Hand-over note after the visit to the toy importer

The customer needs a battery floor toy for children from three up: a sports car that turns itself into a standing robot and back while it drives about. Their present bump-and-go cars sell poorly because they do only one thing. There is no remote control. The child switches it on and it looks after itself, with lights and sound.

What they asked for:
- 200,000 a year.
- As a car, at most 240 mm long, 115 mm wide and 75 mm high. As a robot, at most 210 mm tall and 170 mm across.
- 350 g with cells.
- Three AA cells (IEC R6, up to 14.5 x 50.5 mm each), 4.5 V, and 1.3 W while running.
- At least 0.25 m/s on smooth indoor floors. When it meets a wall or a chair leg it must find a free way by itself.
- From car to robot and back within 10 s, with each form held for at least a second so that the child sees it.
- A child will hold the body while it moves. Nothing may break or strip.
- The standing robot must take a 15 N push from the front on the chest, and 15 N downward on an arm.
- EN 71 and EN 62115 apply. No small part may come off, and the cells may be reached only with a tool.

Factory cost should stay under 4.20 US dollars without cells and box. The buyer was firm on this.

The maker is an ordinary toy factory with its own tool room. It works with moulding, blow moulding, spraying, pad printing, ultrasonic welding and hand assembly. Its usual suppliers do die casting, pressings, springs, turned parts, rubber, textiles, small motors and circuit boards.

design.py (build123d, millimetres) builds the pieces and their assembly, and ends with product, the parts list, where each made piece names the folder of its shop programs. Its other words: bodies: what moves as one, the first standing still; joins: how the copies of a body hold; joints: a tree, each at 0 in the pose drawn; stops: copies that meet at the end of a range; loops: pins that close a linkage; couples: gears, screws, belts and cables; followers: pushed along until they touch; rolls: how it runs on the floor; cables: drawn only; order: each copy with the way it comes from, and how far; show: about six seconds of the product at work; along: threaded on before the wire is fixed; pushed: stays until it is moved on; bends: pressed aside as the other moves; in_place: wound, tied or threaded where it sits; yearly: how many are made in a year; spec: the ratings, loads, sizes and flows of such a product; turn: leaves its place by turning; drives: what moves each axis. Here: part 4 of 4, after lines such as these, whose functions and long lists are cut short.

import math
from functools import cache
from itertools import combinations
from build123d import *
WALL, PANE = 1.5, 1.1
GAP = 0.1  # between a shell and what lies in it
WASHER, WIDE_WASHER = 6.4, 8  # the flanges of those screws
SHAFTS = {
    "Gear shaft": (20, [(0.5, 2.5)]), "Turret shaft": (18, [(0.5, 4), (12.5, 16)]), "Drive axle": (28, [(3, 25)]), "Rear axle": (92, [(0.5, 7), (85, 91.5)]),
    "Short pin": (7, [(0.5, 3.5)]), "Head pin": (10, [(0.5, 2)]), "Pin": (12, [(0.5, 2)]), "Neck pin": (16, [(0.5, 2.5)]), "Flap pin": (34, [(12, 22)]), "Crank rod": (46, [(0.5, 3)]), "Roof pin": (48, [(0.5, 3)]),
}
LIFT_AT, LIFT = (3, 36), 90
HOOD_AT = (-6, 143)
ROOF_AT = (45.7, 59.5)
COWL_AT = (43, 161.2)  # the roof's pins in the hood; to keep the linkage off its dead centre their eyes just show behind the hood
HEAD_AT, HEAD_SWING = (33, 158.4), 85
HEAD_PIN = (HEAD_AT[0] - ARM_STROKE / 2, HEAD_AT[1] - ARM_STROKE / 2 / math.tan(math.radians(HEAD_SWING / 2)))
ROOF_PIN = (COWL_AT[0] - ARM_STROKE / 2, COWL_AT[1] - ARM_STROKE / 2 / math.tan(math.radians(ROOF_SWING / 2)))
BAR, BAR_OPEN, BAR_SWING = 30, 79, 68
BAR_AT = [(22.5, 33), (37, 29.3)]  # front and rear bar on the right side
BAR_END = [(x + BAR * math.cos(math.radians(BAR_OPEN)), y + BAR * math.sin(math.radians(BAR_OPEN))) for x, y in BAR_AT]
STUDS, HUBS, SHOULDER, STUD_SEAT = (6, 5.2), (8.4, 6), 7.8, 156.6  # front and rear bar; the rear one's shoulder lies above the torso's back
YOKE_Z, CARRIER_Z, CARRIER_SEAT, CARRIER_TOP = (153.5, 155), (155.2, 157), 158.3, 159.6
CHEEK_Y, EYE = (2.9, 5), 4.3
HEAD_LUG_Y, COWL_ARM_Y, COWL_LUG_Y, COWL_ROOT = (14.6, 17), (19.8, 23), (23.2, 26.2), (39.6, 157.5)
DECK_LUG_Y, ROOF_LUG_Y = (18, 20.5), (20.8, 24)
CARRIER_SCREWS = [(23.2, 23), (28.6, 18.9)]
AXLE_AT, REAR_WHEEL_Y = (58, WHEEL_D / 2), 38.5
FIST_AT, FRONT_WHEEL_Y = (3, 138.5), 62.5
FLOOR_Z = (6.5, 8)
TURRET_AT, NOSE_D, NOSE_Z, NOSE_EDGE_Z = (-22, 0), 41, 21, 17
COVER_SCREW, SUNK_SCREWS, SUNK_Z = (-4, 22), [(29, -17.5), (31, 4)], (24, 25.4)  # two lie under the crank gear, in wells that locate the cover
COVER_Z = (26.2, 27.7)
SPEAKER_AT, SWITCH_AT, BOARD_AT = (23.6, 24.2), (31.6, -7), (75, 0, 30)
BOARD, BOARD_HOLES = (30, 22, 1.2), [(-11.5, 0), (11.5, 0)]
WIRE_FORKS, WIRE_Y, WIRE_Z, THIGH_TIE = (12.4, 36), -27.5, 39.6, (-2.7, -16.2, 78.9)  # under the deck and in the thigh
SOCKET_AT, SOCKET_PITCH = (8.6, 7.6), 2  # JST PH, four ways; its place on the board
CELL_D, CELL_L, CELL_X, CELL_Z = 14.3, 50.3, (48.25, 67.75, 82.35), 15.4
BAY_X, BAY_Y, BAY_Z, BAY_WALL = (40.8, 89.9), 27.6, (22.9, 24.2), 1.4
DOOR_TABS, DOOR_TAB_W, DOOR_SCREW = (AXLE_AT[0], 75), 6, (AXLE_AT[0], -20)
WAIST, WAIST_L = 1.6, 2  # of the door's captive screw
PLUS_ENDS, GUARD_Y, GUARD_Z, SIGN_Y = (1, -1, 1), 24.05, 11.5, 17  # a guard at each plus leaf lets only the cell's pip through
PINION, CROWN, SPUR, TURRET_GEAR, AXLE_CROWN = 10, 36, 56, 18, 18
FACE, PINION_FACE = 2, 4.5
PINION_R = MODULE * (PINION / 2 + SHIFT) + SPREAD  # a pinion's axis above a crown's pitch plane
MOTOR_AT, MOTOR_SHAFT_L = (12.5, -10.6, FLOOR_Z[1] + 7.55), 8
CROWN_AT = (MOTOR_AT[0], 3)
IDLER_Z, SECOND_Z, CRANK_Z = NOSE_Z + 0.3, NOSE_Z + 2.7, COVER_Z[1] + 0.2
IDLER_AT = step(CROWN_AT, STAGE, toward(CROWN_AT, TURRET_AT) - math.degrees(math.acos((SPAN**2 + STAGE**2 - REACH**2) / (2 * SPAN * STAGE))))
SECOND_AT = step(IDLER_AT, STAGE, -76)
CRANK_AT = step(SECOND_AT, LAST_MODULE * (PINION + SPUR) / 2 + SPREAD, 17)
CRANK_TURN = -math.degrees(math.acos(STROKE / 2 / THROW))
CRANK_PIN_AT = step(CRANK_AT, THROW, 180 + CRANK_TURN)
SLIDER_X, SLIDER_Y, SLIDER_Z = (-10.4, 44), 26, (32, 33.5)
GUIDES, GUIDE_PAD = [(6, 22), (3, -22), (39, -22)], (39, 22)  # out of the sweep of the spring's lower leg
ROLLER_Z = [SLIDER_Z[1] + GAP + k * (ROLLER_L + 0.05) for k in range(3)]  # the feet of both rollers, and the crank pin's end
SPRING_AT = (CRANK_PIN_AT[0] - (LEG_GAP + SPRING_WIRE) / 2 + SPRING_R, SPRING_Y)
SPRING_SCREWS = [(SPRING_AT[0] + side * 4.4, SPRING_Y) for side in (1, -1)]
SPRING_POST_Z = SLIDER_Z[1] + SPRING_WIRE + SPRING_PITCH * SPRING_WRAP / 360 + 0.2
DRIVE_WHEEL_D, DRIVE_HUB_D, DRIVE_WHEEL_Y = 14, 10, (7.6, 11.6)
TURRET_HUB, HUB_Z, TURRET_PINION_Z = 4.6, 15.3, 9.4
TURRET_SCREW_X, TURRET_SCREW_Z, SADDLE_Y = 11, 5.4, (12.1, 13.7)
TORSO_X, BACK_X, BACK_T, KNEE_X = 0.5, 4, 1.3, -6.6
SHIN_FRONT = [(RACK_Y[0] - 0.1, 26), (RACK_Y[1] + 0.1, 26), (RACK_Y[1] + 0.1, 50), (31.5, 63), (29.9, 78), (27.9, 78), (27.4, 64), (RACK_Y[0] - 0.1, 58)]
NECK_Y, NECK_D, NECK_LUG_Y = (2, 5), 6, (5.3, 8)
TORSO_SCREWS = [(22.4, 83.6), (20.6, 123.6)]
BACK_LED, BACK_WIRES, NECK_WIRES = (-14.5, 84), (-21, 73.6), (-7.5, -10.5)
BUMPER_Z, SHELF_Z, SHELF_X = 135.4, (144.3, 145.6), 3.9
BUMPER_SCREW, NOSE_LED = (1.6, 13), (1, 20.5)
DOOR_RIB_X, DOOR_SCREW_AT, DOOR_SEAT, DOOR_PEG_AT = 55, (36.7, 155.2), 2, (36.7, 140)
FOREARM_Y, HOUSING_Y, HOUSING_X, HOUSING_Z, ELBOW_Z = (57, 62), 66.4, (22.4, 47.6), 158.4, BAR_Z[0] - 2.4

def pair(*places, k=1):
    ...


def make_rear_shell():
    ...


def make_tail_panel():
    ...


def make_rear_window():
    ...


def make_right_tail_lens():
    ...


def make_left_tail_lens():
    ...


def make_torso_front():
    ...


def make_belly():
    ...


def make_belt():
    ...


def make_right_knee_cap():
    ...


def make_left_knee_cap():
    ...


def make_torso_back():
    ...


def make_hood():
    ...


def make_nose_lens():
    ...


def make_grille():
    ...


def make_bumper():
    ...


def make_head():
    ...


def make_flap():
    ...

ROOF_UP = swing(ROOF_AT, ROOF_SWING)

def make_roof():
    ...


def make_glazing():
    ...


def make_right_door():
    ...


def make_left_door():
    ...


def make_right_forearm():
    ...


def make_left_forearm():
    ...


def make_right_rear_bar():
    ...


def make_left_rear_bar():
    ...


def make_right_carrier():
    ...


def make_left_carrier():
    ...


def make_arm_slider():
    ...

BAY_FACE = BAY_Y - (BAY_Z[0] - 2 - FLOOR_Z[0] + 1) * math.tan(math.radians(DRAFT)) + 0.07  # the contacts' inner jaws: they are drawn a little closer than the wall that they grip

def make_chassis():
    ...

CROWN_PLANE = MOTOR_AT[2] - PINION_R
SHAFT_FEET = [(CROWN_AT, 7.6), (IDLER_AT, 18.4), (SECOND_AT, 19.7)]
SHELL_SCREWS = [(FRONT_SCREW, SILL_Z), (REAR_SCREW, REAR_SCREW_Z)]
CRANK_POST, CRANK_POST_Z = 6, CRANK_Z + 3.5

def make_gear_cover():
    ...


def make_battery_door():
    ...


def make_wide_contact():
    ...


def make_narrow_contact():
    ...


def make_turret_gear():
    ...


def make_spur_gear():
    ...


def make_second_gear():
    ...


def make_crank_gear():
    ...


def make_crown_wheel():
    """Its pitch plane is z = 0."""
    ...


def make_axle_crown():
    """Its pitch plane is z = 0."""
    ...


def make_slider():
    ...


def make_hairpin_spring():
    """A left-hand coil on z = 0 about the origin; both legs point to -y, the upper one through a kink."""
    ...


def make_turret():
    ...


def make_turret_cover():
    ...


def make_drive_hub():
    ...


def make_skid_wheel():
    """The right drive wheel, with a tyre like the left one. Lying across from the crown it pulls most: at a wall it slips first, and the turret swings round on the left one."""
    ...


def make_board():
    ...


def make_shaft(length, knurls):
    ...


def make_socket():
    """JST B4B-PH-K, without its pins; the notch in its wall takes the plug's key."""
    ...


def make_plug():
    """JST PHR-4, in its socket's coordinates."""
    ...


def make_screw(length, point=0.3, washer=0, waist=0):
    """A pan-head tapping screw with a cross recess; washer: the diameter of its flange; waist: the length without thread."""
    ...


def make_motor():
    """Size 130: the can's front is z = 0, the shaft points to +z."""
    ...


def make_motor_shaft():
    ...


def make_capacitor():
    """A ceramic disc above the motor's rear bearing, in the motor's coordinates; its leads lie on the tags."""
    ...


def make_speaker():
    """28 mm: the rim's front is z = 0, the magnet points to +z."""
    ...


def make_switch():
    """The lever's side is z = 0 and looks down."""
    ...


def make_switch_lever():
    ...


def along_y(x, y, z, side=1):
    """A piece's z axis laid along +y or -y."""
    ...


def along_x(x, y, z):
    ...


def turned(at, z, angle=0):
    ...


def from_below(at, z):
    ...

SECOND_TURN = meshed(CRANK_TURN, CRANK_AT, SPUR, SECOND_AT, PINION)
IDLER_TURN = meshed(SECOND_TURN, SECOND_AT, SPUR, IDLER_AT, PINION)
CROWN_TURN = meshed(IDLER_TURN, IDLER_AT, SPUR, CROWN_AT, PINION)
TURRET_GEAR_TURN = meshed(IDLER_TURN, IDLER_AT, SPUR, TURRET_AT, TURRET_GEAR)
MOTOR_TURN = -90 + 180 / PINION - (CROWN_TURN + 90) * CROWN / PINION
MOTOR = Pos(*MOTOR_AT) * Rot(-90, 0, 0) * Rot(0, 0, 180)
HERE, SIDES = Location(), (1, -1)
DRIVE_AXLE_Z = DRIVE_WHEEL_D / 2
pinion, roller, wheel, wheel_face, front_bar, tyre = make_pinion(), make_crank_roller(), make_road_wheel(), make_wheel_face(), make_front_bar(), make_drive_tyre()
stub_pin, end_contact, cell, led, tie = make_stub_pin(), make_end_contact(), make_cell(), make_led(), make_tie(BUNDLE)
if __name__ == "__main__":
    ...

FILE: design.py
    screw, washer_screw, wide_screw = make_screw(6.5, 1.76), make_screw(4.5, 0.3, WASHER), make_screw(4.5, 0.3, WIDE_WASHER)
    shaft = {name: make_shaft(*sizes) for name, sizes in SHAFTS.items()}
    wheel_places = [along_y(AXLE_AT[0], s * REAR_WHEEL_Y, AXLE_AT[1], s) for s in SIDES] + [along_y(FIST_AT[0], s * FRONT_WHEEL_Y, FIST_AT[1], s) for s in SIDES]
    right_drive, left_drive = (along_y(TURRET_AT[0], s * DRIVE_WHEEL_Y[0], DRIVE_AXLE_Z, s) for s in SIDES)
    socket_place = Pos(*BOARD_AT) * Pos(*SOCKET_AT, BOARD[2])
    assembly = Compound(children=[
        HERE * make_chassis(),  # Chassis-1
        HERE * make_rear_shell(),  # Rear shell-1
        HERE * make_tail_panel(),  # Tail panel-1
        HERE * make_rear_window(),  # Rear window-1
        HERE * make_right_tail_lens(),  # Right tail lens-1
        HERE * make_left_tail_lens(),  # Left tail lens-1
        HERE * make_gear_cover(),  # Gear cover-1
        HERE * make_battery_door(),  # Battery door-1
        Pos(CELL_X[0], BAY_FACE, BAY_Z[1]) * end_contact,  # End contact-1
        turned((CELL_X[2], -BAY_FACE), BAY_Z[1], 180) * end_contact,  # End contact-2
        turned((CELL_X[1], -BAY_FACE), BAY_Z[1], 180) * make_wide_contact(),  # Wide contact-1
        Pos(CELL_X[1], BAY_FACE, BAY_Z[1]) * make_narrow_contact(),  # Narrow contact-1
        *[along_y(x, -s * CELL_L / 2, CELL_Z, s) * cell for x, s in zip(CELL_X, PLUS_ENDS)],  # Cell
        Pos(*BOARD_AT) * make_board(),  # Board-1
        socket_place * make_socket(),  # Socket-1
        socket_place * make_plug(),  # Plug-1
        Pos(*SPEAKER_AT, FLOOR_Z[1] + 0.6) * make_speaker(),  # Speaker-1
        Pos(*SWITCH_AT, FLOOR_Z[1]) * make_switch(),  # Switch-1
        Pos(*SWITCH_AT, FLOOR_Z[1]) * make_switch_lever(),  # Switch lever-1
        MOTOR * make_motor(),  # Motor-1
        MOTOR * make_motor_shaft(),  # Motor shaft-1
        MOTOR * make_capacitor(),  # Motor capacitor-1
        MOTOR * turned((0, 0), MOTOR_SHAFT_L - PINION_FACE, MOTOR_TURN) * pinion,  # Pinion-1
        turned(CROWN_AT, CROWN_PLANE, CROWN_TURN) * make_crown_wheel(),  # Crown wheel-1
        turned(IDLER_AT, IDLER_Z, IDLER_TURN) * make_spur_gear(),  # Spur gear-1
        turned(SECOND_AT, SECOND_Z, SECOND_TURN) * make_second_gear(),  # Second gear-1
        turned(CRANK_AT, CRANK_Z, CRANK_TURN) * make_crank_gear(),  # Crank gear-1
        *[turned(CRANK_PIN_AT, z) * roller for z in ROLLER_Z[:2]],  # Crank roller
        turned(*SHAFT_FEET[0]) * shaft["Gear shaft"],  # Gear shaft-1
        *[turned(at, foot) * shaft["Pin"] for at, foot in SHAFT_FEET[1:]],  # Pin
        HERE * make_slider(),  # Slider-1
        Pos(*SPRING_AT, SLIDER_Z[1] + 0.05) * make_hairpin_spring(),  # Hairpin spring-1
        turned(TURRET_AT, 0) * make_turret(),  # Turret-1
        turned(TURRET_AT, 0) * make_turret_cover(),  # Turret cover-1
        turned(TURRET_AT, TURRET_PINION_Z) * shaft["Turret shaft"],  # Turret shaft-1
        turned(TURRET_AT, TURRET_PINION_Z, -90 + 180 / PINION) * pinion,  # Pinion-2
        turned(TURRET_AT, IDLER_Z, TURRET_GEAR_TURN) * make_turret_gear(),  # Turret gear-1
        along_y(TURRET_AT[0], -14, DRIVE_AXLE_Z) * shaft["Drive axle"],  # Drive axle-1
        along_y(TURRET_AT[0], -PINION_R, DRIVE_AXLE_Z) * Rot(0, 0, -90) * make_axle_crown(),  # Axle crown-1
        left_drive * make_drive_hub(),  # Drive hub-1
        *[place * tyre for place in (left_drive, right_drive)],  # Drive tyre
        right_drive * make_skid_wheel(),  # Skid wheel-1
        along_y(AXLE_AT[0], -46, AXLE_AT[1]) * shaft["Rear axle"],  # Rear axle-1
        *[place * wheel for place in wheel_places],  # Road wheel
        *[place * wheel_face for place in wheel_places],  # Wheel face
        *[along_y(FIST_AT[0], s * (FOREARM_Y[0] - 0.1), FIST_AT[1], s) * stub_pin for s in SIDES],  # Stub pin
        HERE * make_torso_front(),  # Torso front-1
        HERE * make_torso_back(),  # Torso back-1
        HERE * make_belly(),  # Belly-1
        HERE * make_belt(),  # Belt-1
        HERE * make_right_knee_cap(),  # Right knee cap-1
        HERE * make_left_knee_cap(),  # Left knee cap-1
        along_x(TORSO_X - 1, *BACK_LED) * led,  # White LED-1
        *[along_y(LIFT_AT[0], s * SHIN_FRONT[1][0], LIFT_AT[1], -s) * shaft["Short pin"] for s in SIDES],  # Short pin
        HERE * make_hood(),  # Hood-1
        HERE * make_nose_lens(),  # Nose lens-1
        HERE * make_grille(),  # Grille-1
        HERE * make_bumper(),  # Bumper-1
        *[turned(at, SHELF_Z[0] - 1, 90) * led for at in pair(NOSE_LED)],  # Nose LED
        along_y(HOOD_AT[0], NECK_LUG_Y[1], HOOD_AT[1], -1) * shaft["Neck pin"],  # Neck pin-1
        HERE * make_right_carrier(),  # Right carrier-1
        HERE * make_left_carrier(),  # Left carrier-1
        HERE * make_arm_slider(),  # Arm slider-1
        HERE * make_flap(),  # Flap-1
        HERE * make_head(),  # Head-1
        along_y(HEAD_AT[0], -17, HEAD_AT[1]) * shaft["Flap pin"],  # Flap pin-1
        along_y(HEAD_PIN[0], CHEEK_Y[1], HEAD_PIN[1], -1) * shaft["Head pin"],  # Head pin-1
        along_y(ROOF_PIN[0], COWL_ARM_Y[1], ROOF_PIN[1], -1) * shaft["Crank rod"],  # Crank rod-1
        ROOF_UP * make_roof(),  # Roof-1
        ROOF_UP * make_glazing(),  # Glazing-1
        along_y(ROOF_AT[0], -ROOF_LUG_Y[1], ROOF_AT[1]) * shaft["Roof pin"],  # Roof pin-1
        *[along_y(COWL_AT[0], s * (COWL_LUG_Y[1] - SHAFTS["Short pin"][0]), COWL_AT[1], s) * shaft["Short pin"] for s in SIDES],  # Short pin
        *[turned((BAR_AT[0][0], s * BAR_AT[0][1]), 0, s * BAR_OPEN) * front_bar for s in SIDES],  # Front bar
        turned(BAR_AT[1], 0, BAR_OPEN) * make_right_rear_bar(),  # Right rear bar-1
        turned((BAR_AT[1][0], -BAR_AT[1][1]), 0, -BAR_OPEN) * make_left_rear_bar(),  # Left rear bar-1
        *[turned(at, ELBOW_Z) * shaft["Pin"] for at in pair(*BAR_END)],  # Pin
        HERE * make_right_forearm(),  # Right forearm-1
        HERE * make_left_forearm(),  # Left forearm-1
        HERE * make_right_door(),  # Right door-1
        HERE * make_left_door(),  # Left door-1
        *[from_below(at, z - WALL) * screw for place, z in SHELL_SCREWS for at in pair(place)],  # Screw
        *[turned(at, z) * screw for at, z in ((COVER_SCREW, COVER_Z[1]), *((at, SUNK_Z[1]) for at in SUNK_SCREWS))],  # Screw
        *[from_below((TURRET_AT[0] + s * TURRET_SCREW_X, 0), TURRET_SCREW_Z - 1.3) * screw for s in SIDES],  # Screw
        from_below(DOOR_SCREW, FLOOR_Z[0]) * make_screw(7, 0.3, 0, WAIST_L),  # Door screw-1
        *[from_below(at, SHELF_Z[0]) * screw for at in pair(BUMPER_SCREW)],  # Screw
        *[along_y(DOOR_SCREW_AT[0], s * (FOREARM_Y[1] - DOOR_SEAT), DOOR_SCREW_AT[1], -s) * screw for s in SIDES],  # Screw
        *[Pos(BOARD_AT[0] + x, BOARD_AT[1] + y, BOARD_AT[2] + BOARD[2]) * screw for x, y in BOARD_HOLES],  # Screw
        *[along_x(TORSO_X + BACK_T, y, z) * screw for y, z in pair(*TORSO_SCREWS, k=0)],  # Screw
        turned(CRANK_AT, CRANK_POST_Z) * wide_screw,  # Wide screw-1
        *[turned(at, SPRING_POST_Z) * wide_screw for at in SPRING_SCREWS],  # Wide screw
        *[turned(at, STUD_SEAT + GAP) * wide_screw for at in pair(*BAR_AT)],  # Wide screw
        *[turned(at, SLIDER_Z[1] + 0.15) * washer_screw for at in GUIDES],  # Washer screw
        turned(CRANK_PIN_AT, ROLLER_Z[2]) * washer_screw,  # Washer screw-4
        *[from_below(at, CARRIER_Z[0]) * washer_screw for at in pair(*CARRIER_SCREWS)],  # Washer screw
        along_x(WIRE_FORKS[0] + 3.2, WIRE_Y, WIRE_Z) * tie,  # Deck tie-1
        turned(THIGH_TIE[:2], THIGH_TIE[2], 30) * tie,  # Thigh tie-1
    ])
